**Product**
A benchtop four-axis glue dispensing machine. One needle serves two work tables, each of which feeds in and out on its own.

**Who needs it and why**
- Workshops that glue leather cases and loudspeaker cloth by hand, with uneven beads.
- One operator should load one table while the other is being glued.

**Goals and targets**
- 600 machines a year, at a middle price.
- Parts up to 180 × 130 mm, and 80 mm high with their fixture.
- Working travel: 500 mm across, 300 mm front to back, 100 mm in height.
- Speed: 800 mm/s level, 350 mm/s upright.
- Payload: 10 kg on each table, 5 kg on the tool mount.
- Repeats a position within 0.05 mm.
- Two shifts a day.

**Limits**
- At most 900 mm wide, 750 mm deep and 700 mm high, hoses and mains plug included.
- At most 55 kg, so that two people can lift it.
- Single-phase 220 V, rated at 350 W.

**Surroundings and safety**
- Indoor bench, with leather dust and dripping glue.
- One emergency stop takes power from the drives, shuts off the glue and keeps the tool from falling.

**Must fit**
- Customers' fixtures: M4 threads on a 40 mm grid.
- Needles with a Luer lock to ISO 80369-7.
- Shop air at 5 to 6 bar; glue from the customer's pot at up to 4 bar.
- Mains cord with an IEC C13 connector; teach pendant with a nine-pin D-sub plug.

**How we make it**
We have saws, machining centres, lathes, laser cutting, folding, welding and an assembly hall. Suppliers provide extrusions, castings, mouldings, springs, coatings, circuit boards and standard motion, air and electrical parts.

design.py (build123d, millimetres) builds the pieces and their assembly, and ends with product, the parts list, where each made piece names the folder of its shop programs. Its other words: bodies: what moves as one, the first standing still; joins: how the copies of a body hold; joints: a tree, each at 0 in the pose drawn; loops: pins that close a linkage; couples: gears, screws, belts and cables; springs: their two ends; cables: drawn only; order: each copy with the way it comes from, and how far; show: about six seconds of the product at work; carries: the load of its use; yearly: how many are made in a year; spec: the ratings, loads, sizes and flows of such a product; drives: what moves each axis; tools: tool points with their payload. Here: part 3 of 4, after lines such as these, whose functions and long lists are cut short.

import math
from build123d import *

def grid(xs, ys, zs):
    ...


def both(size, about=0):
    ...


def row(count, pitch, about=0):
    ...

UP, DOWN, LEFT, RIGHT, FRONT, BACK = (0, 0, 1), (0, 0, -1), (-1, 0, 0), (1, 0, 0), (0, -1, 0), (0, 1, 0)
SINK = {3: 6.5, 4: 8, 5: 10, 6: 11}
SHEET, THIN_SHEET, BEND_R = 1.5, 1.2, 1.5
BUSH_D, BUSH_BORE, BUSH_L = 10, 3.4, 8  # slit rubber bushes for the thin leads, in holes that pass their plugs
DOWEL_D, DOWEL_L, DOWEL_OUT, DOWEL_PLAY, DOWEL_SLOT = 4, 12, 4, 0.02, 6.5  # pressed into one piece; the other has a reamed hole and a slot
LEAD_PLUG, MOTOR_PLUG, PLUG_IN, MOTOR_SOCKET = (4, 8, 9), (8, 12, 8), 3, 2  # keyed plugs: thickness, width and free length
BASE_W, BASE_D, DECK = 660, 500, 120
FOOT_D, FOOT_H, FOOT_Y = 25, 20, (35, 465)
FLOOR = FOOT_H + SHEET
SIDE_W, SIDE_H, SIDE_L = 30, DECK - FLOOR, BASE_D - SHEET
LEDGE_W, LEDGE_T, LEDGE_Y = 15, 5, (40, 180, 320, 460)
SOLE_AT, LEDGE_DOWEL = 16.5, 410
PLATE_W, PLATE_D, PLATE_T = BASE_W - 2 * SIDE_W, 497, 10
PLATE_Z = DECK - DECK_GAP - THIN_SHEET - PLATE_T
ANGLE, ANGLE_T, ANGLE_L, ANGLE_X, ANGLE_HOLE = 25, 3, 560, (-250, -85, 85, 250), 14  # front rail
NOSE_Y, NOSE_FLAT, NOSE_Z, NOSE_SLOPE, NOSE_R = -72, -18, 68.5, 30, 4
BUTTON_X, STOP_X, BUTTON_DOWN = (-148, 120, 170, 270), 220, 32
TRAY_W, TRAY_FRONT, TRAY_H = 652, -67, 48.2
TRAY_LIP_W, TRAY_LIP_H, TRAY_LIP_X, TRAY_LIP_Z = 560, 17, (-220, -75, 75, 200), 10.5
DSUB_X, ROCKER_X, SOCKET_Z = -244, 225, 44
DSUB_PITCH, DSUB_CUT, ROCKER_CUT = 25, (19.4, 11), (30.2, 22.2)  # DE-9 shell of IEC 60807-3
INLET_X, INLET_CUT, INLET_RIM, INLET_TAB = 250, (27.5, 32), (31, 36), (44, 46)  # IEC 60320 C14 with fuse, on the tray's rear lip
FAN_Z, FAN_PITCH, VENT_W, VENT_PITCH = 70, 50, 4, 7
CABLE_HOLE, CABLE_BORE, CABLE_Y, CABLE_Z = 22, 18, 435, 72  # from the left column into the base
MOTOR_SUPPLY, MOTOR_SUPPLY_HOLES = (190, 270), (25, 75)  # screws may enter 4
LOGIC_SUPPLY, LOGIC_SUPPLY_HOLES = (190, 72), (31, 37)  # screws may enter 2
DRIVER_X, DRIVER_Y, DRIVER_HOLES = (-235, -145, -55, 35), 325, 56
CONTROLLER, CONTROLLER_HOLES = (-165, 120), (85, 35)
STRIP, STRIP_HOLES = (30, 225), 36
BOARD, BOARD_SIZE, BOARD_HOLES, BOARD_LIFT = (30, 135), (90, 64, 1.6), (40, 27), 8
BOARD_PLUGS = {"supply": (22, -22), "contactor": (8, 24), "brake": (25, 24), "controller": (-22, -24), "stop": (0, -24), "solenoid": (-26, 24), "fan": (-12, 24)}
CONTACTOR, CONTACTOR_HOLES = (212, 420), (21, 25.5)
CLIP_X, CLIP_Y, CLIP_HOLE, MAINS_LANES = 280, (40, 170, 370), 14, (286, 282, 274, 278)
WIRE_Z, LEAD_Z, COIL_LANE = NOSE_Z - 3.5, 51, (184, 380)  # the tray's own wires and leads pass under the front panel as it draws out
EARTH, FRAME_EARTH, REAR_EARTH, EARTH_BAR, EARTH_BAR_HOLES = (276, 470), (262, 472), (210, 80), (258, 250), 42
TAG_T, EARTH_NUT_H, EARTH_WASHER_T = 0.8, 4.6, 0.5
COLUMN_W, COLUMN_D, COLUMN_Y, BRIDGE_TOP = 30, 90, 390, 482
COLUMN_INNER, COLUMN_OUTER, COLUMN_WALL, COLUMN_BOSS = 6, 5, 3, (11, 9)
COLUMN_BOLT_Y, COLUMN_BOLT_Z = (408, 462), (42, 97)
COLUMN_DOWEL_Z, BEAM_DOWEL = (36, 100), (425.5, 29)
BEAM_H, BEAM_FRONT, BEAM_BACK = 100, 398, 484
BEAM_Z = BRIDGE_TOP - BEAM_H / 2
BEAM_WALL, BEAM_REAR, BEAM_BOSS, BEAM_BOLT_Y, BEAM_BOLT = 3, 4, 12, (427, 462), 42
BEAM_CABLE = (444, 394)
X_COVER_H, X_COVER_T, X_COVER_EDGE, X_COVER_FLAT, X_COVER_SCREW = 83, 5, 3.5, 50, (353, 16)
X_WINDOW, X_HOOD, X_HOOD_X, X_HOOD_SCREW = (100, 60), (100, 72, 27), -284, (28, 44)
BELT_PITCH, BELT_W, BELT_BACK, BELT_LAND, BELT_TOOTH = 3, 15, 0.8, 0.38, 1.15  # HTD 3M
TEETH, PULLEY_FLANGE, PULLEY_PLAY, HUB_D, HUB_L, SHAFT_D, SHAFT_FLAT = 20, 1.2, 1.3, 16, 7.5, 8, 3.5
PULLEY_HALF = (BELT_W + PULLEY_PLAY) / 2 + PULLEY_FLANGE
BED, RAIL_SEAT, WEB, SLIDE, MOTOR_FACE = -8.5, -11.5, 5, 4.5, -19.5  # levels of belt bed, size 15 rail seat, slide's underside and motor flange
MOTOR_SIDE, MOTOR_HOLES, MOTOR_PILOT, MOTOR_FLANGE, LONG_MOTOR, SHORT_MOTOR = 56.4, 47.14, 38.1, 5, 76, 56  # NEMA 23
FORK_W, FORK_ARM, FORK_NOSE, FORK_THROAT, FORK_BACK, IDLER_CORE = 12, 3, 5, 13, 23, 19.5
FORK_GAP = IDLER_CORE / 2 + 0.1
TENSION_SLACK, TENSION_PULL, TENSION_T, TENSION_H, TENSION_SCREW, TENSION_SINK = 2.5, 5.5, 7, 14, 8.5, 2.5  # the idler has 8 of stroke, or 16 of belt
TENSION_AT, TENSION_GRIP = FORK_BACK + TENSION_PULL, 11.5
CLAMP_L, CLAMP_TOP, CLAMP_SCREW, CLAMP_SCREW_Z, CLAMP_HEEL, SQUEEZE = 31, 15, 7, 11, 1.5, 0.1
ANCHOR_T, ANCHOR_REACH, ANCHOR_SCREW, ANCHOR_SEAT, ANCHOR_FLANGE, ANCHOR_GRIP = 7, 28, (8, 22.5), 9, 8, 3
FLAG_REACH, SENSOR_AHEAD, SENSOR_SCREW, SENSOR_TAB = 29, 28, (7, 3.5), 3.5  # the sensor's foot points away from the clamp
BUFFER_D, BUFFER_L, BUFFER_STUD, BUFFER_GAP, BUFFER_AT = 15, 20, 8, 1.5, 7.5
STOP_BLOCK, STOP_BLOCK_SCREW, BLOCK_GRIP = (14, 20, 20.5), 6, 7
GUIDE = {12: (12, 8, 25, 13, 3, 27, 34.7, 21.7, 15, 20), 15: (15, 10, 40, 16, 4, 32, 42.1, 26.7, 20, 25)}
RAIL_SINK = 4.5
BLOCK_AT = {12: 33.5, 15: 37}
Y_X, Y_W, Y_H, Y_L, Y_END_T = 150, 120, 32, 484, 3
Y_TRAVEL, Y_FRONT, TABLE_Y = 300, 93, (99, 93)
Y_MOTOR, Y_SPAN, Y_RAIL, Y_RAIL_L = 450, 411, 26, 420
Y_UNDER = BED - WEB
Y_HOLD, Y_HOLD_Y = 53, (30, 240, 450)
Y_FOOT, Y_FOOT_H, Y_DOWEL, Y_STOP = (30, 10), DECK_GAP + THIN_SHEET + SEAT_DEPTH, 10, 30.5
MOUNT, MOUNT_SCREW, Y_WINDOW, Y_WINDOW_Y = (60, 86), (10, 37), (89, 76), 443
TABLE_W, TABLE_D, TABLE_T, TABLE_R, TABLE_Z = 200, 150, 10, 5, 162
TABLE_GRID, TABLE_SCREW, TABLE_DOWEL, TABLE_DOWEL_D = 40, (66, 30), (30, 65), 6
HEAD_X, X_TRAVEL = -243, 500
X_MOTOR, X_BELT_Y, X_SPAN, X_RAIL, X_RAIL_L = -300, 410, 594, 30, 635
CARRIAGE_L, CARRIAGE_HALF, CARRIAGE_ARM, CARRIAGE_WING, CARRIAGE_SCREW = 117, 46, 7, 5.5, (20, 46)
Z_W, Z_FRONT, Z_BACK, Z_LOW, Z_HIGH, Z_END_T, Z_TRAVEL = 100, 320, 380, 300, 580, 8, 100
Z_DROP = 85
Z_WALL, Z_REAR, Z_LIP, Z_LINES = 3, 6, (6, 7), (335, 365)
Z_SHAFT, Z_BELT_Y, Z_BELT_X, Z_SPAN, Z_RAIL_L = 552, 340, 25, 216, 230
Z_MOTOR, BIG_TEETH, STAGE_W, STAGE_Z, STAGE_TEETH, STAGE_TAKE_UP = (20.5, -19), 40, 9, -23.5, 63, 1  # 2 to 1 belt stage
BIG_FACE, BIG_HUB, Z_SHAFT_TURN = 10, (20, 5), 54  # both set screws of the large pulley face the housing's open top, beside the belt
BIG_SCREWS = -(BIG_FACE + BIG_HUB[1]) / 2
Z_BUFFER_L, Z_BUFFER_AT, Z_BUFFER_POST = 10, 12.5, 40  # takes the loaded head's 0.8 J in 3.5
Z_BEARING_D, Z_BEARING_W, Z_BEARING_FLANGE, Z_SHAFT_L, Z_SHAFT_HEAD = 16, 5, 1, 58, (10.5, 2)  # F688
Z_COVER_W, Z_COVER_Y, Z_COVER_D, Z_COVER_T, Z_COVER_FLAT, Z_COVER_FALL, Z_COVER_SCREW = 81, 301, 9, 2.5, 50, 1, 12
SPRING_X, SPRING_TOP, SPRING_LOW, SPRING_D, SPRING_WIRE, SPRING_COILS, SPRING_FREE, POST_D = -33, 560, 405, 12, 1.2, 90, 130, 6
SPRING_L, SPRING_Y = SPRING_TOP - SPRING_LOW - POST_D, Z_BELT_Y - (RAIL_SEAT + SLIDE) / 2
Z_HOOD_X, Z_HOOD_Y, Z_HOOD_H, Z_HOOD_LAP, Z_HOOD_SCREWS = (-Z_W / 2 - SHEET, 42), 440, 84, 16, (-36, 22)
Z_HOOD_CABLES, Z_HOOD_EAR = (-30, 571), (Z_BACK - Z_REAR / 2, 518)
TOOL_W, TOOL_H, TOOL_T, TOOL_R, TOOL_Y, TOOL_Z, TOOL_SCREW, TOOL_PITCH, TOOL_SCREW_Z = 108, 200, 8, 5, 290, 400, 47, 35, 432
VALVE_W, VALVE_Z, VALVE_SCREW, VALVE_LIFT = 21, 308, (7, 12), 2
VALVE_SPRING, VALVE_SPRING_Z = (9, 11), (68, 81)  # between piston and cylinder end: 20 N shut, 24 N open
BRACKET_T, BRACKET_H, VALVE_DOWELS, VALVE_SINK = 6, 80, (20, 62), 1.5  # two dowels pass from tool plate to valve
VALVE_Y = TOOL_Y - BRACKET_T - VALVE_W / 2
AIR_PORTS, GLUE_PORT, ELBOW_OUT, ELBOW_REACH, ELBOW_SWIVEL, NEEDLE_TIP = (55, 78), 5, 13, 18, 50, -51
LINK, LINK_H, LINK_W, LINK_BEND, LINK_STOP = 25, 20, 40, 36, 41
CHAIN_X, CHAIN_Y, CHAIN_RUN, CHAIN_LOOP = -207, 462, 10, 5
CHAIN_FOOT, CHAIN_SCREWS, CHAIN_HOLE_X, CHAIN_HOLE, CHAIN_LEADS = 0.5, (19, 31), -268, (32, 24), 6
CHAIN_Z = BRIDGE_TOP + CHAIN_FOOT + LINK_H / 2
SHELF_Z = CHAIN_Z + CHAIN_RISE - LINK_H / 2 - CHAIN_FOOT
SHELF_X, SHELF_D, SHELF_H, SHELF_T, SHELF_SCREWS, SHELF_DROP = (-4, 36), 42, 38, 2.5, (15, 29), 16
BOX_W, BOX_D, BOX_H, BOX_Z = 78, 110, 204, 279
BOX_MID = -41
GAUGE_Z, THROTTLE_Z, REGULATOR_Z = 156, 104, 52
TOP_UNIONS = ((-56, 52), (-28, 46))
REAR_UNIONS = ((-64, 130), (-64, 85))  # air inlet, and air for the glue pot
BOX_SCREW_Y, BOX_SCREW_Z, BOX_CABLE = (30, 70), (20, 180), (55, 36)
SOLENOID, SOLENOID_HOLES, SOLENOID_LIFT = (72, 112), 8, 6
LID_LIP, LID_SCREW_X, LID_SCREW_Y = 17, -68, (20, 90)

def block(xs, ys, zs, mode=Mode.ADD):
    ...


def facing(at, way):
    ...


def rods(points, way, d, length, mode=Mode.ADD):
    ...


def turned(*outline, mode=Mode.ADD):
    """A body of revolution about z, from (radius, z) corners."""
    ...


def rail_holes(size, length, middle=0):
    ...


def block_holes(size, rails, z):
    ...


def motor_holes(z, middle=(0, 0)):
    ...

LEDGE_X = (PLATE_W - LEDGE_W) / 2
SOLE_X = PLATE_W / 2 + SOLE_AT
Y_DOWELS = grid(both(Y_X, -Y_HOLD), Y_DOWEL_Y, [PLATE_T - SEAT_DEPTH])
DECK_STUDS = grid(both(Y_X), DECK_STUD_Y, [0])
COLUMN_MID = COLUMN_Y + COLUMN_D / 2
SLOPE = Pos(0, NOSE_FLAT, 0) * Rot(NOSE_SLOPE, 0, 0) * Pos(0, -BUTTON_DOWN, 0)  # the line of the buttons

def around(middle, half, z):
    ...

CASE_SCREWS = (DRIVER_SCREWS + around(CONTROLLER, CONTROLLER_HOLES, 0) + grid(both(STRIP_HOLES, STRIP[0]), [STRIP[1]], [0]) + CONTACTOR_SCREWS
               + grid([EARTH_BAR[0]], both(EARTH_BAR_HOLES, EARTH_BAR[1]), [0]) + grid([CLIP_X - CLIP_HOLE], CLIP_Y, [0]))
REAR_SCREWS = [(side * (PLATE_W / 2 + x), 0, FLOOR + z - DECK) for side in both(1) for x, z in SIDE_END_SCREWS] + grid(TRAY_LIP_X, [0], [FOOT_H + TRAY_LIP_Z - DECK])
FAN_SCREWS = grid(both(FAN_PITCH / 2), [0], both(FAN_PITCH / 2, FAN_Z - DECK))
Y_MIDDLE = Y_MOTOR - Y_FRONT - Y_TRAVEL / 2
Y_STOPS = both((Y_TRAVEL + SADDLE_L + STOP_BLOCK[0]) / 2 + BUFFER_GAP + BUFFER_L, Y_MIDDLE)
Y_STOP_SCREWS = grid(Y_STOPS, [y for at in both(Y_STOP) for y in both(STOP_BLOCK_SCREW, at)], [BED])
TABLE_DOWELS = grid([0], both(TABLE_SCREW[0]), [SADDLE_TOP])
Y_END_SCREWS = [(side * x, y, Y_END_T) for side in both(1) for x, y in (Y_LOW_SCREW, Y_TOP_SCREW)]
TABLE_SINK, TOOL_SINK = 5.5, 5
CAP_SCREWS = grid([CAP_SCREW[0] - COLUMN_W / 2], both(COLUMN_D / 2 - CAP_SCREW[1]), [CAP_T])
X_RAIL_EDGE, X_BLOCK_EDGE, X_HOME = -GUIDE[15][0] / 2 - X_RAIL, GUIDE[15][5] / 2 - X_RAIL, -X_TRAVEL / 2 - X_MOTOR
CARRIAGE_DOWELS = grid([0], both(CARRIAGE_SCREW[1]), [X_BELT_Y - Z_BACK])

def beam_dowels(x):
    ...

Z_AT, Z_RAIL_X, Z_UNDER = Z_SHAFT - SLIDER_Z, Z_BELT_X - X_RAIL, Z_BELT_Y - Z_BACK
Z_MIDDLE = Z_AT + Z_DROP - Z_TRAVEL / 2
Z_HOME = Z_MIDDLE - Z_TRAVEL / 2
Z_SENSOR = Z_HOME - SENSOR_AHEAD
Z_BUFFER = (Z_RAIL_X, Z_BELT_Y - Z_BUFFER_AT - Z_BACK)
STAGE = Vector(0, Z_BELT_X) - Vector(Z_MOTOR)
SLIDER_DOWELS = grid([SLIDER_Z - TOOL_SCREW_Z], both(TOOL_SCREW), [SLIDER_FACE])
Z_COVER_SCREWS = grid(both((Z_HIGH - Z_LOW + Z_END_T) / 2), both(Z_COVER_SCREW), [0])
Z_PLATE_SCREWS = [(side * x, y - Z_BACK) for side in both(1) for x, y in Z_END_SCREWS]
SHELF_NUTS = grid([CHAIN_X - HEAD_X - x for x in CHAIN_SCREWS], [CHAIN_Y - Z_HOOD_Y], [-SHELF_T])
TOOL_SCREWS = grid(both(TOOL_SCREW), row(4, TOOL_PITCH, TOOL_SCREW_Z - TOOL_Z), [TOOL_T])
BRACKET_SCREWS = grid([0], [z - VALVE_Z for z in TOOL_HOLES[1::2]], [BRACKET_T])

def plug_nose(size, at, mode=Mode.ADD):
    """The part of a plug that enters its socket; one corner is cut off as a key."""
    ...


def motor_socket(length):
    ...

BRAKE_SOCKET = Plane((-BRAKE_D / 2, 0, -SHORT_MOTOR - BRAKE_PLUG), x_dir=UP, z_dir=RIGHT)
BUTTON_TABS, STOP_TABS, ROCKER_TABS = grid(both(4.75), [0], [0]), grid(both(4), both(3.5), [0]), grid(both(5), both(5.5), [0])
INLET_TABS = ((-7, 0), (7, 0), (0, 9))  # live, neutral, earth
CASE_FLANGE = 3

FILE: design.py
def make_earth_tag():
    with BuildPart() as tag:
        rods([(0, 0, 0)], UP, 9, TAG_T)
        block(both(2.5), (-16, 0), (0, TAG_T))
        block(both(2.5), (-16, -9), (0, 4))
        rods([(0, 0, 0)], UP, 4.3, 1, Mode.SUBTRACT)
    return tag.part


def make_fan_frame():
    with BuildPart() as frame:
        with BuildSketch():
            RectangleRounded(60, 60, 4)
            Circle(28.5, mode=Mode.SUBTRACT)
        extrude(amount=25)
        block(both(29), both(1.5), (0, 2.5))
        block(both(1.5), both(29), (0, 2.5))
        turned((0, 0), (13, 0), (13, 3), (3, 3), (3, 18), (0, 18))
        rods(grid(both(FAN_PITCH / 2), both(FAN_PITCH / 2), [0]), UP, 4, 25, Mode.SUBTRACT)
    return frame.part


def make_fan_rotor():
    with BuildPart() as rotor:
        turned((3.03, 3.1), (13, 3.1), (13, 23), (0, 23), (0, 18.1), (3.03, 18.1))
        with Locations((0, 0, 13)):
            with PolarLocations(19, 7):
                Box(16, 15, 1, rotation=(50, 0, 0))
    return rotor.part


def make_home_sensor():
    with BuildPart() as sensor:
        block(both(3), both(6.7), (0, 12))
        block(both(3), both(2.5), (4.5, 12), Mode.SUBTRACT)
        block((0, SENSOR_SCREW[0] + 3), both(6.7), (0, SENSOR_TAB))
        rods(grid([SENSOR_SCREW[0]], both(SENSOR_SCREW[1]), [0]), UP, 3.2, SENSOR_TAB, Mode.SUBTRACT)
        plug_nose(LEAD_PLUG, Plane.XY, Mode.SUBTRACT)
    return sensor.part


# ---------------------------------------------------------------- where each copy lies, what it moves with, and when it goes in

PLACES, BODIES, JOINS, JOINTS, COUPLES, DRIVES = {}, {"frame": []}, [], [], [], []
ORIGIN = Location()


def frame(at, x_dir, z_dir):
    return Plane(at, x_dir=x_dir, z_dir=z_dir).location


def spot(at, *point):
    return [round(v, 4) for v in (at * Pos(*point)).position]


def heading(at, way=UP):
    return [round(v, 6) for v in (at * Pos(*way)).position - at.position]


def put(piece, at, body="frame"):
    PLACES.setdefault(piece, []).append(at)
    name = f"{piece}-{len(PLACES[piece])}"
    BODIES.setdefault(body, []).append(name)
    return name


def step(names, way, travel=40, at=ORIGIN):
    return {"put": [names] if isinstance(names, str) else names, "from": heading(at, way), "travel": travel}


def group(name, steps, way, travel, at=ORIGIN):
    return [{"group": name, "steps": [{"put": steps[0]["put"]}, *steps[1:]]}, step("@" + name, way, travel, at)]


def fasten(piece, at, points, way, body="frame", travel=30):
    """Screws, nuts or studs that seat on these points, and come from that way."""
    return step([put(piece, at * facing(p, way).location, body) for p in points], way, travel, at)


def clinch(piece, sheet, at, points, way, body="frame"):
    pressed = fasten(piece, at, points, way, body, 5)
    JOINS.extend([nut, sheet, "press"] for nut in pressed["put"])
    return pressed


def bush(wall, at, body="frame", piece="Cable bush", length=BUSH_L):
    """A rubber bush, pushed in until its top lies at that place."""
    name = put(piece, at * Pos(0, 0, -length), body)
    JOINS.append([name, wall, "press"])
    return step(name, UP, length + 7, at)


def dowels(host, at, points, way, body="frame", out=DOWEL_OUT):
    """Pins pressed into the host's face at these points, until they stand out so far."""
    pressed = fasten("Dowel pin", at * Pos(Vector(way) * (out - DOWEL_L)), points, way, body, DOWEL_L + 2)
    JOINS.extend([pin, host, "press"] for pin in pressed["put"])
    return pressed


def plugged(piece, socket, at, body="frame"):
    """A plug, pushed toward +z of that place."""
    name = put(piece, at, body)
    JOINS.append([name, socket, "press"])  # held by its contact springs and latch
    return step(name, DOWN, 8, at)


def joint(name, kind, on, at, way=UP, **more):
    JOINTS.append({"name": name, "type": kind, "on": on, "moves": name, "at": spot(at, 0, 0, 0), "axis": heading(at, way), **more})


def lifted(points, z):
    return [(p[0], p[1], z) for p in points]


def set_screws(at, z, body, length=4):
    """One bears on the shaft's flat, and one a quarter turn away."""
    piece = f"Set screw with thread lock M3x{length}"
    return [fasten(piece, at, [(0, SHAFT_FLAT + length, z)], BACK, body, 8), fasten(piece, at, [(SHAFT_D / 2 + length, 0, z)], RIGHT, body, 8)]


def motor_with_pulley(axis, piece, pulley, belt, at, on):
    """The motor's flange lies at the given place; gives the steps, and the names of case, shaft and pulley."""
    rotor, hub = axis + " motor", (belt + PULLEY_PLAY) / 2 + PULLEY_FLANGE + HUB_L / 2
    seat = at * Pos(0, 0, -MOTOR_FACE - (BELT_W - belt) / 2)
    names = [put(piece, at, on), put(piece + " shaft", at, rotor), put(pulley, seat, rotor)]
    joint(rotor, "hinge", on, at)
    return [step(names[:2], UP), step(names[2], UP, 30, at), *set_screws(seat, -hub, rotor)], names

def guides(at, piece, size, length, middle, rails, z, slide_at, on, moving, screw):
    """Rails, the first of them against its shoulder, and their blocks slid on from the end."""
    steps = [step([put(piece, at * Pos(middle, y, z), on) for y in rails], UP, 60, at),
             fasten(screw, at, grid(rail_holes(size, length, middle), rails, [z + GUIDE[size][1] - RAIL_SINK]), UP, on)]
    for x in both(BLOCK_AT[size], slide_at):
        steps.append(step([put(f"{piece} block", at * Pos(x, y, z), moving) for y in rails], RIGHT, middle + length / 2 - x + 70, at))
    return steps


def belt_drive(axis, at, span, home, slide_at, side, belt, on, pulley, wheel, sense, slide_steps):
    """Home sensor; the belt, threaded through its fork and clamped on the bench; then the slide, down over the clamp. The clamp grips the run on that side; sense is 1 if the axis counts toward the idler."""
    end, turning, flip = at * Pos(span, 0, 0), axis + " idler", Rot(0, 0, 0 if side > 0 else 180)
    place, clamp = at * Pos(home + side * SENSOR_AHEAD, 0, BED) * flip, at * Pos(slide_at, 0, 0) * flip
    sensor, idler, fork = put("Home sensor", place, on), put("Idler", end, turning), put("Idler fork", end, on)
    axle, loop, anchor = put("Idler axle", end * facing((0, 0, FORK_GAP + FORK_ARM), DOWN).location, on), put(belt, at, on), put("Belt anchor", clamp, axis)
    JOINS.append([axle, fork, "press"])
    joint(turning, "hinge", on, end)
    COUPLES.append({"follows": wheel, "drive": axis, "ratio": -side * sense * 360 / (TEETH * BELT_PITCH), "between": [pulley, anchor], "belt": loop})
    COUPLES.append({"follows": turning, "drive": wheel, "ratio": 1, "between": [idler, pulley], "belt": loop})
    return [*group(axis + " sensor", [step(sensor, UP), plugged("Lead plug", sensor, place, on)], UP, 60, at),
            fasten("Button screw with thread lock M3x8", place, grid([SENSOR_SCREW[0]], both(SENSOR_SCREW[1]), [SENSOR_TAB]), UP, on),
            *group(axis + " belt loop", [
                step(fork, UP), step([idler, put("Idler core", end, on)], LEFT, 30, end), step(axle, UP, 30, end), {"put": [loop], "in_place": "threaded"},
                step(anchor, BACK, 20, clamp), step(put("Belt jaw", clamp, axis), UP, 30, clamp),
                step(put("Home flag", clamp * facing((0, THIN_SHEET / 2, 0), FRONT).location, axis), UP, 30, clamp),
                fasten("Cap screw M3x16", clamp, grid(both(CLAMP_SCREW), [-THIN_SHEET / 2], [CLAMP_SCREW_Z]), FRONT, axis)], UP, 60, at),
            step(put("Tension block", end * Pos(TENSION_AT + TENSION_T / 2, 0, BED), on), UP, 40, end),
            fasten("Cap screw M3x16", end, grid([TENSION_AT + TENSION_T / 2], both(TENSION_SCREW), [BED + TENSION_GRIP]), UP, on),
            fasten("Button screw with thread lock M4x16", end, [(TENSION_AT + TENSION_T - TENSION_SINK, 0, 0)], RIGHT, on), *slide_steps,
            fasten("Button screw with thread lock M3x8", clamp, grid(both(ANCHOR_SCREW[0]), [ANCHOR_SCREW[1]], [ANCHOR_SEAT + ANCHOR_GRIP]), UP, axis)]


def slide_screws(at, size, rails, body):
    points = block_holes(size, rails, SLIDE + BLOCK_GRIP)
    long = [p for p in points if abs(p[1]) > CARRIAGE_HALF - SINK[3]]  # beside the X carriage's arms
    steps = [fasten("Cap screw M3x10", at, [p for p in points if p not in long], UP, body)]
    return steps + ([fasten("Cap screw M3x12", at, lifted(long, SLIDE + BLOCK_GRIP + 2), UP, body)] if long else [])


def earth_screw(at):
    """A ring terminal on masked metal, under a serrated washer."""
    return [fasten("Earth tag", at, [(0, 0, 0)], UP), fasten("Earth washer", at, [(0, 0, TAG_T)], UP), fasten("Button screw M4x8", at, [(0, 0, TAG_T + EARTH_WASHER_T)], UP)]


def lay_base():
    plate, sheet = Pos(0, 0, PLATE_Z), Pos(0, 0, PLATE_Z + PLATE_T)
    steps = [{"put": [put("Base plate", plate)]}, dowels("Base plate-1", plate, Y_DOWELS, UP, out=DOWEL_L / 2)]
    for piece, out in (("Left side member", LEFT), ("Right side member", RIGHT)):
        member = put(piece, frame((out[0] * PLATE_W / 2, 0, FLOOR), BACK, UP))
        steps += group(piece.lower(), [step(member, UP), dowels(member, plate, [(out[0] * LEDGE_X, LEDGE_DOWEL, 0)], UP, out=DOWEL_L - LEDGE_T),
                                       dowels(member, ORIGIN, grid([out[0] * BASE_W / 2], [COLUMN_MID], COLUMN_DOWEL_Z), out)], DOWN, 30)
    deck = put("Deck cover", sheet)
    return steps + [fasten("Cap screw M6x14", plate, grid(both(LEDGE_X), LEDGE_Y, [-LEDGE_T]), DOWN),
                    step(put("Front rail", plate), DOWN), fasten("Cap screw M4x10", plate, grid(ANGLE_X, [ANGLE_HOLE], [-ANGLE_T]), DOWN),
                    *earth_screw(plate * frame((*FRAME_EARTH, 0), LEFT, DOWN)),
                    *group("deck", [step(deck, UP), clinch("Deck stud", deck, sheet, lifted(DECK_STUDS, THIN_SHEET), DOWN)], UP, 40),
                    step(put("Earth tag", plate * frame(DECK_STUDS[-1], LEFT, DOWN)), DOWN), fasten("Earth nut", plate, lifted(DECK_STUDS[-1:], -TAG_T), DOWN),
                    fasten("Deck nut", plate, DECK_STUDS[:-1], DOWN), step([put("Foot", Pos(*p)) for p in grid(both(SOLE_X), FOOT_Y, [FLOOR])], DOWN)]


def lay_y_unit(axis, x, table_y):
    at, slide_at = frame((x, Y_MOTOR, DECK - Y_UNDER), FRONT, UP), Y_MOTOR - table_y
    saddle, table = at * Pos(slide_at, 0, 0), Pos(x, table_y, TABLE_Z)
    joint(axis, "slide", "frame", saddle, LEFT, range=[Y_FRONT - table_y, Y_FRONT + Y_TRAVEL - table_y])
    motor, (case, shaft, pulley) = motor_with_pulley(axis, "Long motor", "Drive pulley", BELT_W, at * Pos(0, 0, MOTOR_FACE), "frame")
    motor += [step(put("Y motor mount", at * Pos(0, 0, MOTOR_FACE)), UP), fasten("Cap screw M4x10", at, motor_holes(MOTOR_FACE - MOTOR_FLANGE), DOWN, travel=90)]
    DRIVES.append({"joint": axis, "by": [case, shaft], "rated": 65, "peak": 130, "speed": 800})
    carrier, stops = put("Y saddle", saddle, axis), grid(Y_STOPS, both(Y_STOP), [BED])
    steps = [step(put("Y bed", at), UP),
             *guides(at, "Y rail", 12, Y_RAIL_L, Y_MIDDLE, both(Y_RAIL), BED, slide_at, "frame", axis, "Cap screw M3x8"),
             *group(axis + " motor unit", motor, DOWN, 50), fasten("Button screw M4x10", at, around((0, 0), MOUNT_SCREW, BED), UP),
             *belt_drive(axis, at, Y_SPAN, Y_MOTOR - Y_FRONT, slide_at, 1, "Y belt", "frame", pulley, axis + " motor", -1,
                         [*group(axis + " slide", [step(carrier, UP), dowels(carrier, saddle, TABLE_DOWELS, UP, axis)], UP, 40), *slide_screws(saddle, 12, both(Y_RAIL), axis)])]
    for k, point in enumerate(stops):
        stop = at * Pos(point) * Rot(0, 0, 0 if point[0] < Y_MIDDLE else 180)
        steps += group(f"{axis} stop {k + 1}", [step(put("Stop block", stop), UP), fasten("Buffer", stop, [(STOP_BLOCK[0] / 2, 0, BUFFER_AT - BED)], RIGHT)], UP, 40)
    steps.append(fasten("Button screw M4x25", at, lifted(Y_STOP_SCREWS, BED + STOP_BLOCK[2]), UP))
    steps = [*group(axis + " unit", steps, UP, 120), fasten("Cap screw M4x16", at, grid([Y_MOTOR - y for y in Y_HOLD_Y], both(Y_HOLD), [BED]), UP),
             plugged("Motor plug", case, at * Pos(0, 0, MOTOR_FACE) * motor_socket(LONG_MOTOR).location),
             step(put("Y cover", at), UP)]
    for end in (frame((x, Y_END_T, DECK), RIGHT, FRONT), frame((x, Y_L - Y_END_T, DECK), LEFT, BACK)):
        steps += [step(put("Y end plate", end), UP, 30, end), fasten("Pan screw M3x8", end, Y_END_SCREWS, UP)]
    return steps + [step(put("Table", table, axis), UP), fasten("Cap screw with thread lock M5x12", table, around((0, 0), TABLE_SCREW, TABLE_T - TABLE_SINK), UP, axis)]


def lay_bridge():
    at, slide_at = frame((X_MOTOR, X_BELT_Y, BEAM_Z), RIGHT, FRONT), HEAD_X - X_MOTOR
    carriage = at * Pos(slide_at, 0, 0)
    joint("x", "slide", "frame", carriage, RIGHT, range=list(both(X_TRAVEL / 2, -HEAD_X)))
    motor, (case, shaft, pulley) = motor_with_pulley("x", "Long motor", "Drive pulley", BELT_W, at * Pos(0, 0, MOTOR_FACE), "frame")
    DRIVES.append({"joint": "x", "by": [case, shaft], "rated": 65, "peak": 130, "speed": 800})
    beam = [step(put("Beam", at), UP),
            *guides(at, "X rail", 15, X_RAIL_L, -X_MOTOR, both(X_RAIL), RAIL_SEAT, slide_at, "frame", "x", "Cap screw M3x12"),
            *group("x motor unit", motor, BACK, 120), fasten("Cap screw M4x12", at, motor_holes(MOTOR_FACE - MOTOR_FLANGE), DOWN, travel=90),
            plugged("Motor plug", case, at * Pos(0, 0, MOTOR_FACE) * motor_socket(LONG_MOTOR).location),
            *belt_drive("x", at, X_SPAN, X_HOME, slide_at, -1, "X belt", "frame", pulley, "x motor", 1,
                        [*group("x slide", [step(put("X carriage", carriage, "x"), UP), dowels("X carriage-1", carriage, CARRIAGE_DOWELS, UP, "x")], FRONT, 40),
                         *slide_screws(carriage, 15, both(X_RAIL), "x")])]
    columns, bolts = [], BASE_W / 2 + COLUMN_INNER
    for piece, out, inward in (("Left column", LEFT, RIGHT), ("Right column", RIGHT, LEFT)):
        beam.insert(1, dowels("Beam-1", at, beam_dowels(out[0] * BASE_W / 2 - X_MOTOR), out))
        post = [step(put(piece, frame((out[0] * BASE_W / 2, COLUMN_Y, FLOOR), UP, out)), UP),
                fasten("Buffer", ORIGIN, grid([out[0] * BASE_W / 2], [X_BELT_Y - BUFFER_AT], both(X_RAIL, BEAM_Z)), inward)]
        columns.append([*group(piece.lower(), post, out, 40), fasten("Cap screw M6x14", ORIGIN, grid([out[0] * bolts], COLUMN_BOLT_Y, COLUMN_BOLT_Z), out, travel=50),
                        fasten("Cap screw M6x16", ORIGIN, grid([out[0] * bolts], BEAM_BOLT_Y, both(BEAM_BOLT, BEAM_Z)), out, travel=50)])
    steps = [*columns[0][:-1], bush("Left side member-1", facing((-PLATE_W / 2, CABLE_Y, CABLE_Z), RIGHT).location, piece="Harness sleeve", length=SIDE_W + COLUMN_INNER),
             bush("Left column-1", facing((-BASE_W / 2, *BEAM_CABLE), RIGHT).location, piece="Harness bush", length=COLUMN_INNER),
             *group("x unit", beam, RIGHT, 40), columns[0][-1], *columns[1], bush("Beam-1", Pos(CHAIN_HOLE_X, CHAIN_Y, BRIDGE_TOP), piece="Beam grommet", length=BEAM_WALL)]
    for out in (LEFT, RIGHT):
        cap = frame((out[0] * (BASE_W + COLUMN_W) / 2, COLUMN_Y + COLUMN_D / 2, BRIDGE_TOP), out, UP)
        steps += [step(put("Column cap", cap), UP), fasten("Pan screw with thread lock M3x6", cap, CAP_SCREWS, UP)]
    cover, hood = frame((0, COLUMN_Y, BEAM_Z), RIGHT, FRONT), frame((X_HOOD_X, BEAM_BACK, BEAM_Z), RIGHT, BACK)
    return steps + [step(put("Beam cover", cover), FRONT), fasten("Pan screw M3x10", cover, around((0, 0), X_COVER_SCREW, X_COVER_T), UP),
                    step(put("X motor hood", hood), BACK), fasten("Pan screw with thread lock M3x6", hood, around((0, 0), X_HOOD_SCREW, SHEET), UP)]


def lay_z_unit():
    at = frame((HEAD_X, Z_BELT_Y, Z_SHAFT), DOWN, FRONT)
    slider, belt = at * Pos(Z_AT, 0, 0), at * Pos(0, Z_BELT_X, 0)
    joint("z", "slide", "x", slider * Pos(0, Z_RAIL_X, 0), LEFT, range=[-Z_DROP, Z_TRAVEL - Z_DROP])
    joint("z shaft", "hinge", "x", belt * Pos(0, 0, STAGE_Z))
    flange = at * Pos(*Z_MOTOR, Z_UNDER) * Rot(0, 0, 90)
    motor, (case, rotor, small) = motor_with_pulley("z", "Short motor", "Z motor pulley", STAGE_W, flange, "x")
    motor[0]["put"].append(put("Z brake", flange, "x"))
    DRIVES.append({"joint": "z", "by": [case, rotor], "rated": 90, "peak": 135, "speed": 350, "brake": True})
    bench, bearings = [step(put("Z housing", at, "x"), FRONT)], []
    for seat in (belt * Pos(0, 0, Z_UNDER - Z_BEARING_FLANGE), belt * Pos(0, 0, RAIL_SEAT + Z_BEARING_FLANGE) * Rot(180, 0, 0)):
        rings = [put("Z bearing outer ring", seat, "x"), put("Z bearing inner ring", seat, "z shaft")]
        JOINS.extend([[rings[0], "Z housing-1", "press"], [rings[1], "Z shaft-1", "press"]])  # the shaft is a j5 push fit, kept by its head and pulley
        bearings.append(rings)
    shaft = belt * Rot(0, 0, 90 + Z_SHAFT_TURN)
    lift = shaft * Pos(0, 0, RAIL_SEAT + Z_BEARING_FLANGE + 1 + PULLEY_HALF) * Rot(0, 180, 0)
    big, stage = put("Z reduction pulley", shaft * Pos(0, 0, STAGE_Z), "z shaft"), put("Z reduction belt", at * frame((*Z_MOTOR, STAGE_Z), STAGE, UP), "x")
    pulley, carrier = put("Drive pulley", lift, "z shaft"), put("Z slider", slider, "z")
    # The rear bearing goes onto the shaft by its inner ring, and into the housing by its flange; the front one is pressed on by both rings, with the shaft's head and the housing on the anvil
    spindle = [step(put("Z shaft", shaft * Pos(0, 0, Z_UNDER - Z_BEARING_FLANGE), "z shaft"), BACK), step(bearings[0], FRONT, 70)]
    bench += [*group("z stage", [step(big, UP), {"put": [stage], "in_place": "wound"}], UP, 80),
              *group("z spindle", spindle, BACK, 70), step(bearings[1], FRONT), *set_screws(shaft, STAGE_Z + BIG_SCREWS, "z shaft"),
              step(put("Z shaft shim", shaft * Pos(0, 0, RAIL_SEAT + Z_BEARING_FLANGE), "z shaft"), FRONT), step(pulley, FRONT),
              *set_screws(lift, -PULLEY_HALF - HUB_L / 2, "z shaft"),
              *group("z motor unit", motor, BACK, 50), fasten("Cap screw M4x10", at, motor_holes(Z_UNDER - MOTOR_FLANGE, Z_MOTOR), DOWN, "x", 70),
              bush("Z housing-1", belt * facing((Z_SENSOR, 0, Z_UNDER - 1), DOWN).location, "x")]
    steps = [*group("z drive", bench, FRONT, 110), fasten("Cap screw M4x12", at, around((Z_SHAFT - BEAM_Z, 0), CARRIAGE_SCREW[::-1], Z_UNDER + Z_REAR), UP, "x", 70),
             plugged("Motor plug", case, flange * motor_socket(SHORT_MOTOR).location, "x"), plugged("Lead plug", "Z brake-1", flange * BRAKE_SOCKET.location, "x"),
             *guides(at, "Z rail", 15, Z_RAIL_L, Z_MIDDLE, [Z_RAIL_X], RAIL_SEAT, Z_AT, "x", "z", "Cap screw M3x10"),
             fasten("Spring post", at, [(Z_SHAFT - SPRING_TOP, SPRING_X, RAIL_SEAT)], UP, "x"),
             step(put("Balance spring", Pos(HEAD_X + SPRING_X, SPRING_Y, SPRING_LOW + POST_D / 2), "x"), FRONT),
             *belt_drive("z", belt, Z_SPAN, Z_HOME, Z_AT, -1, "Z belt", "x", pulley, "z shaft", -1, [
                 *group("z slide", [step(carrier, UP), dowels(carrier, slider, SLIDER_DOWELS, UP, "z"),
                                    fasten("Spring post", at, [(Z_SHAFT - SPRING_LOW, SPRING_X, SLIDE)], DOWN, "z")], FRONT, 60),
                 *slide_screws(slider, 15, [Z_RAIL_X], "z")])]
    COUPLES.append({"follows": "z motor", "drive": "z shaft", "ratio": BIG_TEETH / TEETH, "between": [small, big], "belt": stage})
    low, high = Pos(HEAD_X, Z_BACK, Z_LOW - Z_END_T), Pos(HEAD_X, Z_BACK, Z_HIGH)
    cover, top, shelf = frame((HEAD_X, Z_COVER_Y, (Z_LOW + Z_HIGH) / 2), DOWN, FRONT), high * Pos(0, 0, Z_END_T), Pos(HEAD_X, Z_HOOD_Y, SHELF_Z)
    hood, bracket = put("Z motor hood", top, "x"), put("Chain bracket", shelf, "x")
    return steps + [
        *group("z lower end", [step(put("Z end plate", low, "x"), UP), fasten("Z buffer", low, [(*Z_BUFFER, Z_END_T)], UP, "x")], DOWN, 40),
        fasten("Button screw M3x12", low, lifted(Z_PLATE_SCREWS, 0), DOWN, "x"),
        *group("z upper end", [step(put("Z end plate", high, "x"), UP), fasten("Buffer post", high, [(*Z_BUFFER, 0)], DOWN, "x"),
                               fasten("Z buffer", high, [(*Z_BUFFER, -Z_BUFFER_POST)], DOWN, "x")], UP, 70),
        fasten("Button screw M3x12", top, lifted(Z_PLATE_SCREWS, 0), UP, "x"),
        step(put("Z cover", cover, "x"), FRONT), fasten("Pan screw M3x8", cover, Z_COVER_SCREWS, UP, "x"),
        *group("z hood", [step(hood, UP), clinch("Clinch nut M3", hood, shelf, grid(SHELF_SCREWS, [-SHEET], [-SHELF_DROP]), FRONT, "x"),
                          bush(hood, facing((HEAD_X + Z_HOOD_CABLES[0], Z_HOOD_Y + 1, Z_HOOD_CABLES[1]), BACK).location, "x", "Hood bush", 3),
                          step(bracket, BACK), clinch("Clinch nut M4", bracket, shelf, SHELF_NUTS, DOWN, "x"),
                          fasten("Pan screw with thread lock M3x6", shelf, grid(SHELF_SCREWS, [SHELF_T], [-SHELF_DROP]), BACK, "x")], UP, 90),
        fasten("Pan screw with thread lock M3x6", top, grid(Z_HOOD_SCREWS, [-Z_HOOD_LAP / 2], [SHEET]), UP, "x"),
        fasten("Pan screw with thread lock M3x6", ORIGIN, [(HEAD_X + Z_HOOD_X[0], *Z_HOOD_EAR)], LEFT, "x")]


LINKS = 2 * CHAIN_RUN + CHAIN_LOOP - 1
BENDS = [0] * CHAIN_RUN + [LINK_BEND] * CHAIN_LOOP + [0] * CHAIN_RUN


def lay_chain():
    at = start = Pos(CHAIN_X, CHAIN_Y, CHAIN_Z)
    seat = LINK_H / 2 - 2.5
    steps = [step(put("Chain fixed end", start), BACK, 60), fasten("Button screw M4x8", start, grid([-x for x in CHAIN_SCREWS], [0], [-seat]), UP)]
    for k in range(LINKS):
        at = at * Rot(0, -BENDS[k], 0)
        joint(f"link {k + 1}", "hinge", f"link {k}" if k else "frame", at, FRONT, range=[-3 - BENDS[k], LINK_STOP - BENDS[k]], **({"limp": True} if k else {}))
        steps.append({"put": [put("Chain link", at, f"link {k + 1}")], "in_place": "opened"})  # the cheeks spring over the pins
        at = at * Pos(LINK, 0, 0)
    JOINTS[-LINKS]["range"][0] = -1  # the first link lies on the beam, which ends its range downward
    return steps + [{"put": [put("Chain moving end", at, "x")], "in_place": "opened"}, fasten("Button screw M4x8", at, grid(CHAIN_SCREWS, [0], [seat]), DOWN, "x")]


VALVE = Pos(HEAD_X, VALVE_Y, VALVE_Z)
AIR_ELBOWS = [VALVE * frame((-VALVE_W / 2, 0, z), UP, LEFT) * Rot(0, 0, -ELBOW_SWIVEL) for z in AIR_PORTS]
GLUE_ELBOW = VALVE * frame((-VALVE_W / 2, 0, GLUE_PORT), UP, LEFT) * Rot(0, 0, -35)


def lay_valve():
    plate, bracket = frame((HEAD_X, TOOL_Y + TOOL_T, TOOL_Z), RIGHT, FRONT), frame((HEAD_X, TOOL_Y, VALVE_Z), RIGHT, FRONT)
    valve = [put("Valve body", VALVE, "z"), put("Valve cylinder", VALVE, "z"), put("Valve rod", VALVE, "valve"), put("Valve adjuster", VALVE, "z"),
             put("Valve spring", VALVE * Pos(0, 0, VALVE_SPRING_Z[0]), "z")]
    joint("valve", "slide", "z", VALVE * Pos(0, 0, 45), range=[0, VALVE_LIFT])
    DRIVES.append({"joint": "valve", "by": valve[1:3], "rated": 50, "peak": 60, "speed": 100})
    holder = put("Valve bracket", bracket, "z")
    JOINS.append(["Needle-1", valve[0], "press"])  # the lock's thread wedges it on the cone
    return [step(put("Tool plate", plate, "z"), FRONT), fasten("Cap screw with thread lock M5x12", plate, lifted(TOOL_SCREWS, TOOL_T - TOOL_SINK), UP, "z"),
            *group("valve holder", [step(holder, UP), dowels(holder, bracket, grid([0], VALVE_DOWELS, [BRACKET_T]), UP, "z", (DOWEL_L - BRACKET_T) / 2)], FRONT, 40),
            fasten("Countersunk screw M4x12", bracket, lifted(BRACKET_SCREWS, BRACKET_T - 0.22), UP, "z"),
            *group("glue valve", [step(valve, UP), step([put("Air elbow", at, "z") for at in AIR_ELBOWS], LEFT), step(put("Glue elbow", GLUE_ELBOW, "z"), LEFT),
                                  {**step(put("Needle", VALVE, "z"), DOWN), "turn": {"at": spot(VALVE, 0, 0, 0), "axis": UP, "angle": 90}}], FRONT, 50),
            fasten("Cap screw M3x25", VALVE, grid(both(VALVE_SCREW[0]), [VALVE_SINK - VALVE_W / 2], [VALVE_SCREW[1]]), FRONT, "z")]


AIR_BOX = Pos(-BASE_W / 2 - COLUMN_W, COLUMN_Y, BOX_Z)


def lay_air_box():
    box, lid_at = put("Air box", AIR_BOX), AIR_BOX * Pos(-BOX_W, 0, 0)
    gauge, throttle, regulator = (AIR_BOX * facing((BOX_MID, 0, z), FRONT).location for z in (GAUGE_Z, THROTTLE_Z, REGULATOR_Z))
    posts = grid([0], [SOLENOID[0]], both(SOLENOID_HOLES, SOLENOID[1]))
    steps = [step(box, UP), clinch("Standoff M3x6", box, AIR_BOX, posts, LEFT),
             {"put": [put("Regulator", regulator), put("Regulator knob", regulator, "regulator knob")], "path": [[0, 39, 0], [-70, 0, 0]]},
             step(put("Regulator nut", regulator), FRONT),
             step(put("Solenoid valve", AIR_BOX * frame((-SOLENOID_LIFT, *SOLENOID), DOWN, LEFT)), LEFT, 90),
             fasten("Cap screw M3x22", AIR_BOX * Pos(-SOLENOID_LIFT - 18, 0, 0), posts, LEFT),
             step([put(piece, gauge) for piece in ("Gauge", "Gauge dial", "Gauge glass")], FRONT, 50), step(put("Gauge nut", gauge * Pos(0, 0, -SHEET - 5)), BACK, 36),
             step([put("Throttle", throttle), put("Throttle knob", throttle, "suck-back knob")], FRONT, 60), step(put("Panel nut M12", throttle * Pos(0, 0, -SHEET - 3)), BACK, 50)]
    for at in [facing((x, y, BOX_H), UP) for x, y in TOP_UNIONS] + [facing((x, BOX_D, z), BACK) for x, z in REAR_UNIONS]:
        union = AIR_BOX * at.location
        steps += [step(put("Bulkhead union", union), UP, 30, union), step(put("Panel nut M12", union * Pos(0, 0, -SHEET - 3)), DOWN, 17, union)]
    steps.append(step(put("Air branch", AIR_BOX * facing((REAR_UNIONS[0][0], BOX_D - 17, REAR_UNIONS[0][1]), BACK).location), FRONT, 10))
    JOINS.append(["Air branch-1", "Bulkhead union-3", "press"])  # the union's collet grips the stem
    JOINS.extend([[piece + "-1", "Gauge-1", "press"] for piece in ("Gauge dial", "Gauge glass")])  # the gauge is sold shut
    joint("regulator knob", "hinge", "frame", regulator, holds_by=["Regulator-1", "Regulator knob-1"])
    joint("suck-back knob", "hinge", "frame", throttle, holds_by=["Throttle-1", "Throttle knob-1"])
    lid = put("Air box lid", lid_at)
    return [*group("air unit", steps, LEFT, 40), fasten("Button screw with thread lock M4x6", AIR_BOX, grid([-SHEET], BOX_SCREW_Y, BOX_SCREW_Z), LEFT),
            bush("Left column-1", AIR_BOX * facing((-SHEET - 1, *BOX_CABLE), LEFT).location),
            *group("lid", [step(lid, UP), clinch("Clinch nut M3", lid, AIR_BOX, grid([LID_SCREW_X], LID_SCREW_Y, [2 * SHEET]), UP),
                           clinch("Clinch nut M3", lid, AIR_BOX, grid([LID_SCREW_X], LID_SCREW_Y, [BOX_H - 2 * SHEET]), DOWN)], LEFT, 40),
            fasten("Pan screw with thread lock M3x6", AIR_BOX, grid([LID_SCREW_X], LID_SCREW_Y, [0]), DOWN), fasten("Pan screw with thread lock M3x6", AIR_BOX, grid([LID_SCREW_X], LID_SCREW_Y, [BOX_H]), UP)]


PANEL = Pos(0, 0, DECK)
BUTTONS, STOP = [PANEL * SLOPE * Pos(x, 0, 0) for x in BUTTON_X], PANEL * SLOPE * Pos(STOP_X, 0, 0)


def lay_front_panel():
    panel = put("Front panel", PANEL)
    screws = grid(ANGLE_X, [ANGLE_T], [PLATE_Z - ANGLE_HOLE])
    steps = [step(panel, UP), clinch("Clinch nut M4", panel, Pos(0, -ANGLE_T - SHEET, 0), screws, FRONT)]
    for x, out in ((-BASE_W / 2, LEFT), (BASE_W / 2 - SHEET, RIGHT)):
        steps.append(step(put("Panel cheek", frame((x, 0, DECK), BACK, RIGHT)), out))
        JOINS.append([steps[-1]["put"][0], panel, "weld"])
    for name, at in zip(("left start", "right start", "reset", "manual glue"), BUTTONS):
        steps += [step([put("Push button", at), put("Push button cap", at, name)], UP, 45, at), step(put("Panel nut M19", at * Pos(0, 0, -SHEET - 3)), DOWN, 40, at)]
        steps.append(plugged("Push button plug", steps[-2]["put"][0], at * Pos(0, 0, -30)))
        joint(name, "slide", "frame", at, DOWN, range=[0, 2.5])
    steps += [step([put("Emergency stop", STOP), put("Emergency stop head", STOP, "emergency stop")], UP, 45, STOP), step(put("Panel nut M16", STOP * Pos(0, 0, -SHEET - 4)), DOWN, 40, STOP)]
    steps.append(plugged("Stop plug", "Emergency stop-1", STOP * Pos(0, 0, -28)))
    joint("emergency stop", "slide", "frame", STOP, DOWN, range=[0, 4])
    return [*group("control panel", steps, FRONT, 40), fasten("Button screw M4x8", ORIGIN, screws[:-1], BACK), *earth_screw(frame(screws[-1], LEFT, BACK))]


TRAY, INSIDE, REAR = Pos(0, 0, FOOT_H), Pos(0, 0, FLOOR), Pos(0, BASE_D, DECK)
ROCKER, PENDANT = (facing((x, TRAY_FRONT, SOCKET_Z), FRONT).location for x in (ROCKER_X, DSUB_X))
INLET = frame((INLET_X, SIDE_L, SOCKET_Z), LEFT, BACK)


def earth_point(sheet, at, tags=1):
    """A stud pressed into the sheet; each ring terminal lies under a serrated nut of its own, the first on masked metal."""
    steps = [clinch("Earth stud", sheet, at, [(0, 0, 0)], UP)]
    for k in range(tags):
        level = at * Pos(0, 0, SHEET + k * (TAG_T + EARTH_NUT_H)) * Rot(0, 0, 20 * k)
        steps += [fasten("Earth tag", level, [(0, 0, 0)], UP), fasten("Earth nut", level, [(0, 0, TAG_T)], UP)]
    return steps

def lay_electrics():
    tray, rear, fan = put("Tray", TRAY), put("Rear panel", REAR), facing((0, SIDE_L, FAN_Z), FRONT).location
    posts = around(BOARD, BOARD_HOLES, 0)
    cases = [put("Stepper driver", INSIDE * Pos(x, DRIVER_Y)) for x in DRIVER_X] + [put("Controller", INSIDE * Pos(*CONTROLLER)), put("Terminal strip", INSIDE * Pos(*STRIP))]
    cases += [put("Contactor", INSIDE * Pos(*CONTACTOR)), put("Earth bar", INSIDE * Pos(*EARTH_BAR)), *[put("Wire clip", INSIDE * Pos(CLIP_X, y)) for y in CLIP_Y]]
    switch = [put("Mains switch", ROCKER), put("Mains rocker", ROCKER, "mains rocker")]
    wired = [step(tray, UP), clinch("Clinch nut M3", tray, TRAY, CASE_SCREWS, DOWN), clinch("Standoff M3x8", tray, TRAY, posts, UP),
             clinch("Clinch nut M4", tray, TRAY, grid(TRAY_LIP_X, [SIDE_L - SHEET], [TRAY_LIP_Z]), FRONT), *earth_point(tray, TRAY * Pos(*EARTH), 2),
             step(switch, FRONT), step(put("Switch boot", ROCKER), BACK, 20), step(put("Mains inlet", INLET), BACK), step(put("Inlet boot", INLET), FRONT, 24),
             step(cases, UP), fasten("Pan screw M3x8", INSIDE, lifted(CASE_SCREWS, CASE_FLANGE), UP),
             step(put("Motor supply", INSIDE * Pos(*MOTOR_SUPPLY)), UP), fasten("Washer M4", TRAY, around(MOTOR_SUPPLY, MOTOR_SUPPLY_HOLES, 0), DOWN),
             fasten("Button screw with thread lock M4x6", TRAY, around(MOTOR_SUPPLY, MOTOR_SUPPLY_HOLES, -0.8), DOWN),
             step(put("Logic supply", INSIDE * Pos(*LOGIC_SUPPLY)), UP), fasten("Washer M3", TRAY, around(LOGIC_SUPPLY, LOGIC_SUPPLY_HOLES, 0), DOWN),
             fasten("Pan screw with thread lock M3x4", TRAY, around(LOGIC_SUPPLY, LOGIC_SUPPLY_HOLES, -0.5), DOWN),
             step(put("Interface board", TRAY * Pos(*BOARD, BOARD_LIFT)), UP), fasten("Pan screw with thread lock M3x6", TRAY, lifted(posts, BOARD_LIFT + BOARD_SIZE[2]), UP),
             step(put("Pendant socket", PENDANT), BACK, 20), fasten("Jack screw", PENDANT, grid(both(DSUB_PITCH / 2), [0], [0]), UP)]
    blower = [put("Fan frame", fan), put("Fan rotor", fan, "fan")]
    back = [step(rear, UP), *earth_point(rear, facing((REAR_EARTH[0], BASE_D, REAR_EARTH[1]), FRONT).location),
            step(blower, FRONT), fasten("Button screw M4x8", REAR, FAN_SCREWS, BACK)]
    JOINS.extend([[switch[0], tray, "snap"], ["Mains inlet-1", tray, "snap"], ["Switch boot-1", switch[0], "press"], ["Inlet boot-1", "Mains inlet-1", "press"]])
    JOINS.append(["Mains plug-1", "Mains inlet-1", "press"])  # the plug is held by its contact springs
    joint("mains rocker", "hinge", "frame", ROCKER * Pos(0, 0, -1), FRONT, range=[0, 16], holds_by=switch)
    joint("fan", "hinge", "frame", fan * Pos(0, 0, 10))  # runs whenever the 24 V rail is on
    return [*group("wired tray", wired, FRONT, BASE_D - NOSE_Y + 10),  # for service it draws out in front, once the four screws in its rear lip are out
            *group("back", back, BACK, 60), fasten("Button screw M4x8", REAR, REAR_SCREWS, BACK), step(put("Mains plug", INLET), BACK)]


BASE_STEPS = lay_base() + lay_y_unit("y1", -Y_X, TABLE_Y[0]) + lay_y_unit("y2", Y_X, TABLE_Y[1]) + lay_bridge()
Z_STEPS, CHAIN_STEPS = lay_z_unit(), lay_chain()
ORDER = BASE_STEPS + CHAIN_STEPS[:2] + Z_STEPS + CHAIN_STEPS[2:] + lay_valve() + lay_air_box() + lay_front_panel() + lay_electrics()


# ---------------------------------------------------------------- cables and hoses


def marked(course):
    """The points of a course with their bodies: a body's name holds for the points after it."""
    body, points = "frame", []
    for item in course:
        if isinstance(item, str):
            body = item
        else:
            points.append((body, Vector(*item)))
    return points


def cable(d, finish, points):
    return {"d": d, "finish": finish, "through": [[body, [round(v, 2) for v in at], [round(v, 4) for v in way.normalized()]] for body, at, way in points]}


def laid(kind, *course):
    """Straight runs, with each corner rounded to a little over three diameters."""
    corners = marked(course)
    ways = [(b - a).normalized() for (_, a), (_, b) in zip(corners, corners[1:])]
    points = [(*corners[0], ways[0])]
    for (body, at), before, after in zip(corners[1:], ways, ways[1:]):
        back = 3.2 * kind[0] * math.tan(math.radians(before.get_angle(after) / 2))
        points += [(body, at - before * back, before)] * (back > 0.1) + [(body, at + after * back, after)]
    return cable(*kind, points + [(*corners[-1], ways[-1])])


def draped(kind, *course):
    """A hose or cord that curves freely through its points."""
    points = marked(course)
    ways = [(b - a).normalized() for (_, a), (_, b) in zip(points, points[1:])]
    through = [ways[0]] * 2 + [a + b for a, b in zip(ways[1:-2], ways[2:-1])] + [ways[-1]] * 2
    return cable(*kind, [(*point, way) for point, way in zip(points, through)])


def over(point, z):
    return (*point[:2], z)


def bridge(kind, start, end, z, *between):
    """Up from one terminal, across at height z, and down onto another."""
    return laid(kind, start, *[over(p, z) for p in (start, *between, end)], end)


def slack(x, z, pitch=22):
    """A fold in a lead that comes from the rear, which lets the tray draw out 400."""
    return [(x, 170, z), (x + pitch, 170, z), (x + pitch, 370, z), (x + 2 * pitch, 370, z)]


LIVE, NEUTRAL, EARTH_WIRE = (3, "brown plastic"), (3, "blue plastic"), (2.4, "#7aa82a plastic")  # 0.75 mm2; live and neutral are double-insulated
PLUS, MINUS, THIN_PLUS, THIN_MINUS = (3, "red plastic"), (3, "black plastic"), (2.4, "red plastic"), (2.4, "black plastic")  # 1.5 and 1 mm2
MOTOR_LEAD, SENSOR_LEAD, SIGNAL_LEAD, BUTTON_WIRE = (5, "black rubber"), (3, "grey plastic"), (4, "grey plastic"), (1.4, "yellow plastic")  # 4 x 0.5, 3 x 0.14, 6 x 0.25 and 0.25 mm2
PAIR, BRAKE_LEAD, BOARD_LEAD = ((1.4, "red plastic"), (1.4, "black plastic")), (3, "black plastic"), (5, "grey plastic")  # 0.25, 2 x 0.25 and 7 x 0.25 mm2
AIR_TUBE, BOX_TUBE, GLUE_HOSE, CORD, TAPE = (6, "clear"), (4, "blue plastic"), (8, "#e6e2e2 plastic"), (7, "black rubber"), (4, "#e3cf9c plastic")

SUPPLY_36 = grid(row(9, -9.5, MOTOR_SUPPLY[0]), [MOTOR_SUPPLY[1] + 99.5], [FLOOR + 18])  # live, neutral, earth, three minus, three plus
SUPPLY_24 = grid(row(5, -9.5, LOGIC_SUPPLY[0]), [LOGIC_SUPPLY[1] + 41.5], [FLOOR + 18])  # live, neutral, earth, minus, plus
STRIP_PLUS, STRIP_MINUS = (grid(row(5, 11, STRIP[0]), [y], [FLOOR + 16]) for y in both(5.5, STRIP[1]))
INPUTS, OUTPUTS = (grid(row(14, 10, CONTROLLER[0]), [y], [FLOOR + 32]) for y in both(42, CONTROLLER[1]))
STEP_PLUGS, FEED_PLUS, FEED_MINUS, MOTOR_PLUGS = ([(at + x, DRIVER_Y + y, FLOOR + 34) for at in DRIVER_X] for x, y in ((-15, -42), (17, -42), (23, -42), (0, 42)))  # X, Z, Y1, Y2
PLUGS = {name: (BOARD[0] + x, BOARD[1] + y, FOOT_H + BOARD_LIFT + BOARD_SIZE[2] + (9.5 if name in ("supply", "brake") else 5)) for name, (x, y) in BOARD_PLUGS.items()}
CONTACTOR_OUT, CONTACTOR_IN = (grid(row(5, -9.5, CONTACTOR[0]), [y], [FLOOR + 30]) for y in both(17.5, CONTACTOR[1]))  # live, neutral, a spare pole, mirror contact, coil
EARTH_WAYS = grid([EARTH_BAR[0]], row(9, 8, EARTH_BAR[1]), [FLOOR + 12])


def crimp(tag):
    """A wire's way out of a ring terminal."""
    return [spot(tag, 0, -16, 2), spot(tag, 0, -28, 2)]


def sideways(terminal, way):
    """A thick lead's way out of the front or back of a plug-in terminal."""
    return [(terminal[0], terminal[1] + way[1] * out, LEAD_Z) for out in (5, 30)]


def mains_wires():
    wires = [draped(CORD, spot(INLET, 0, 5, 20), spot(INLET, 0, 5, 55), (280, 600, 32), (340, 590, 10), (385, 550, 4), (435, 490, 3.6), (462, 432, 3.6), (490, 358, 3.6), (525, 272, 3.6), (535, 248, 3.6))]
    low = FLOOR + 1.6
    for k, kind in enumerate((LIVE, NEUTRAL)):
        inlet = spot(INLET, *INLET_TABS[k], -32)
        switched, fed = (tab[:2] for tab in ROCKER_TABS[k::2])  # the two tabs of a pole lie in the line in which the rocker tips
        small, lane, back = SUPPLY_24[k], MAINS_LANES[k], MAINS_LANES[2 + k]
        wires += [laid(kind, inlet, spot(INLET, *INLET_TABS[k], -52), (lane, 395, low), (lane, 20 + 4 * k, low), spot(ROCKER, *fed, -50), spot(ROCKER, *fed, -26)),
                  laid(kind, spot(ROCKER, *switched, -26), spot(ROCKER, *switched, -45), (small[0], 10, 56), over(small, 56), small),
                  laid(kind, (small[0], small[1] + 3, 38.8), (small[0], 135 + 6 * k, 38.8), (back, 140 + 6 * k, low), (back, 385, low), (back - 10, 440 + 4 * k, WIRE_Z), over(CONTACTOR_IN[k], WIRE_Z), CONTACTOR_IN[k]),
                  bridge(kind, CONTACTOR_OUT[k], SUPPLY_36[k], 66)]
    return wires


def earth_wires():
    """One wire to each ring terminal and to each way of the bar."""
    plate, deck, front, incoming, onward, rear = PLACES["Earth tag"]

    def to_bar(k, *course):
        return laid(EARTH_WIRE, *course, over(EARTH_WAYS[k], course[-1][2]), EARTH_WAYS[k])

    minus = SUPPLY_24[3]
    return [laid(EARTH_WIRE, spot(INLET, *INLET_TABS[2], -32), spot(INLET, *INLET_TABS[2], -66), (EARTH[0], 432, FLOOR + 2), crimp(incoming)[0]),
            to_bar(8, *crimp(onward), (284, 400, 46)), to_bar(0, *crimp(front), (EARTH_BAR[0], 60, 56)),
            bridge(EARTH_WIRE, SUPPLY_24[2], EARTH_WAYS[1], 60), to_bar(2, (minus[0], minus[1] + 3, 38.8), (minus[0], 135, 38.8), (minus[0], 150, 57)),
            bridge(EARTH_WIRE, SUPPLY_36[3], EARTH_WAYS[3], 57), bridge(EARTH_WIRE, SUPPLY_36[2], EARTH_WAYS[4], 60),
            to_bar(5, *crimp(deck), (Y_X + 20, 300, 96), (Y_X + 20, 110, 96), (EARTH_BAR[0] - 20, 110, 96)),
            to_bar(6, *crimp(plate), (280, 420, 100), (280, 60, 100), (EARTH_BAR[0], 60, 100)),
            to_bar(7, *crimp(rear), (REAR_EARTH[0], 470, 52), (REAR_EARTH[0], 470, 88), (REAR_EARTH[0], 60, 88), (EARTH_BAR[0] - 14, 60, 88))]


def pin(plug, x):
    return spot(Pos(PLUGS[plug]), x, 0, 0)


def tray_wires():
    wires = [bridge(PLUS, SUPPLY_36[8], STRIP_PLUS[4], 64), bridge(MINUS, SUPPLY_36[5], STRIP_MINUS[4], 58),
             bridge(THIN_PLUS, SUPPLY_24[4], pin("supply", -2.5), 62), bridge(THIN_MINUS, SUPPLY_24[3], pin("supply", 2.5), 59),
             laid(BOARD_LEAD, *sideways(INPUTS[13], BACK), over(PLUGS["controller"], LEAD_Z), PLUGS["controller"])]
    coil_and_mirror = zip((*PAIR, BUTTON_WIRE, BUTTON_WIRE), (-5, -2.5, 2.5, 5), (CONTACTOR_IN[4], CONTACTOR_OUT[4], CONTACTOR_IN[3], CONTACTOR_OUT[3]))
    wires += [bridge(kind, pin("contactor", x), terminal, WIRE_Z - 1.5 * (3 - k), COIL_LANE, (COIL_LANE[0], terminal[1])) for k, (kind, x, terminal) in enumerate(coil_and_mirror)]
    for kind, start, z in zip(PAIR, (pin("fan", 0), pin("fan", -2.5)), both(0.8, FAN_Z + 17)):
        wires.append(laid(kind, start, over(start, z), (start[0] - 30, 370, z), (start[0] - 18, 370, z), (start[0] - 18, 170, z), (27, 170, z), (27, SIDE_L - 25, z)))
    for k in range(4):
        wires += [bridge(THIN_PLUS, STRIP_PLUS[k], FEED_PLUS[k], 64), bridge(THIN_MINUS, STRIP_MINUS[k], FEED_MINUS[k], 67),
                  laid(SIGNAL_LEAD, *sideways(OUTPUTS[4 + 3 * k], BACK), *sideways(STEP_PLUGS[k], FRONT)[::-1])]
    for k, (at, tab) in enumerate((at, tab) for at in BUTTONS for tab, _, _ in BUTTON_TABS):
        terminal, z = INPUTS[3 + k], 60 + 1.5 * k
        wires.append(laid(BUTTON_WIRE, spot(at, tab, 0, -38), spot(at, tab, 0, -44), (spot(at, tab, 0, 0)[0], 15, z), (terminal[0], 45, z), over(terminal, z), terminal))
    for k, (x, y, _) in enumerate(STOP_TABS):
        end, z = pin("stop", row(4, 2.5)[k]), 74 + 1.5 * k
        wires.append(laid(BUTTON_WIRE, spot(STOP, x, y, -35), spot(STOP, x, y, -41), (STOP_X + x, 20, z), over(end, z), end))
    return wires + [laid(SIGNAL_LEAD, spot(PENDANT, 0, 0, -12), spot(PENDANT, 0, 0, -80), *sideways(INPUTS[0], FRONT)[::-1])]


def through_chain(y):
    """From the drag chain's moving end to its fixed end, at y beside its middle."""
    points = [(f"link {k + 1}", (at * Pos(LINK / 2, y, 0)).position, Vector(*heading(at, LEFT))) for k, at in enumerate(PLACES["Chain link"])]
    return cable(0, "", points[::-1])["through"]
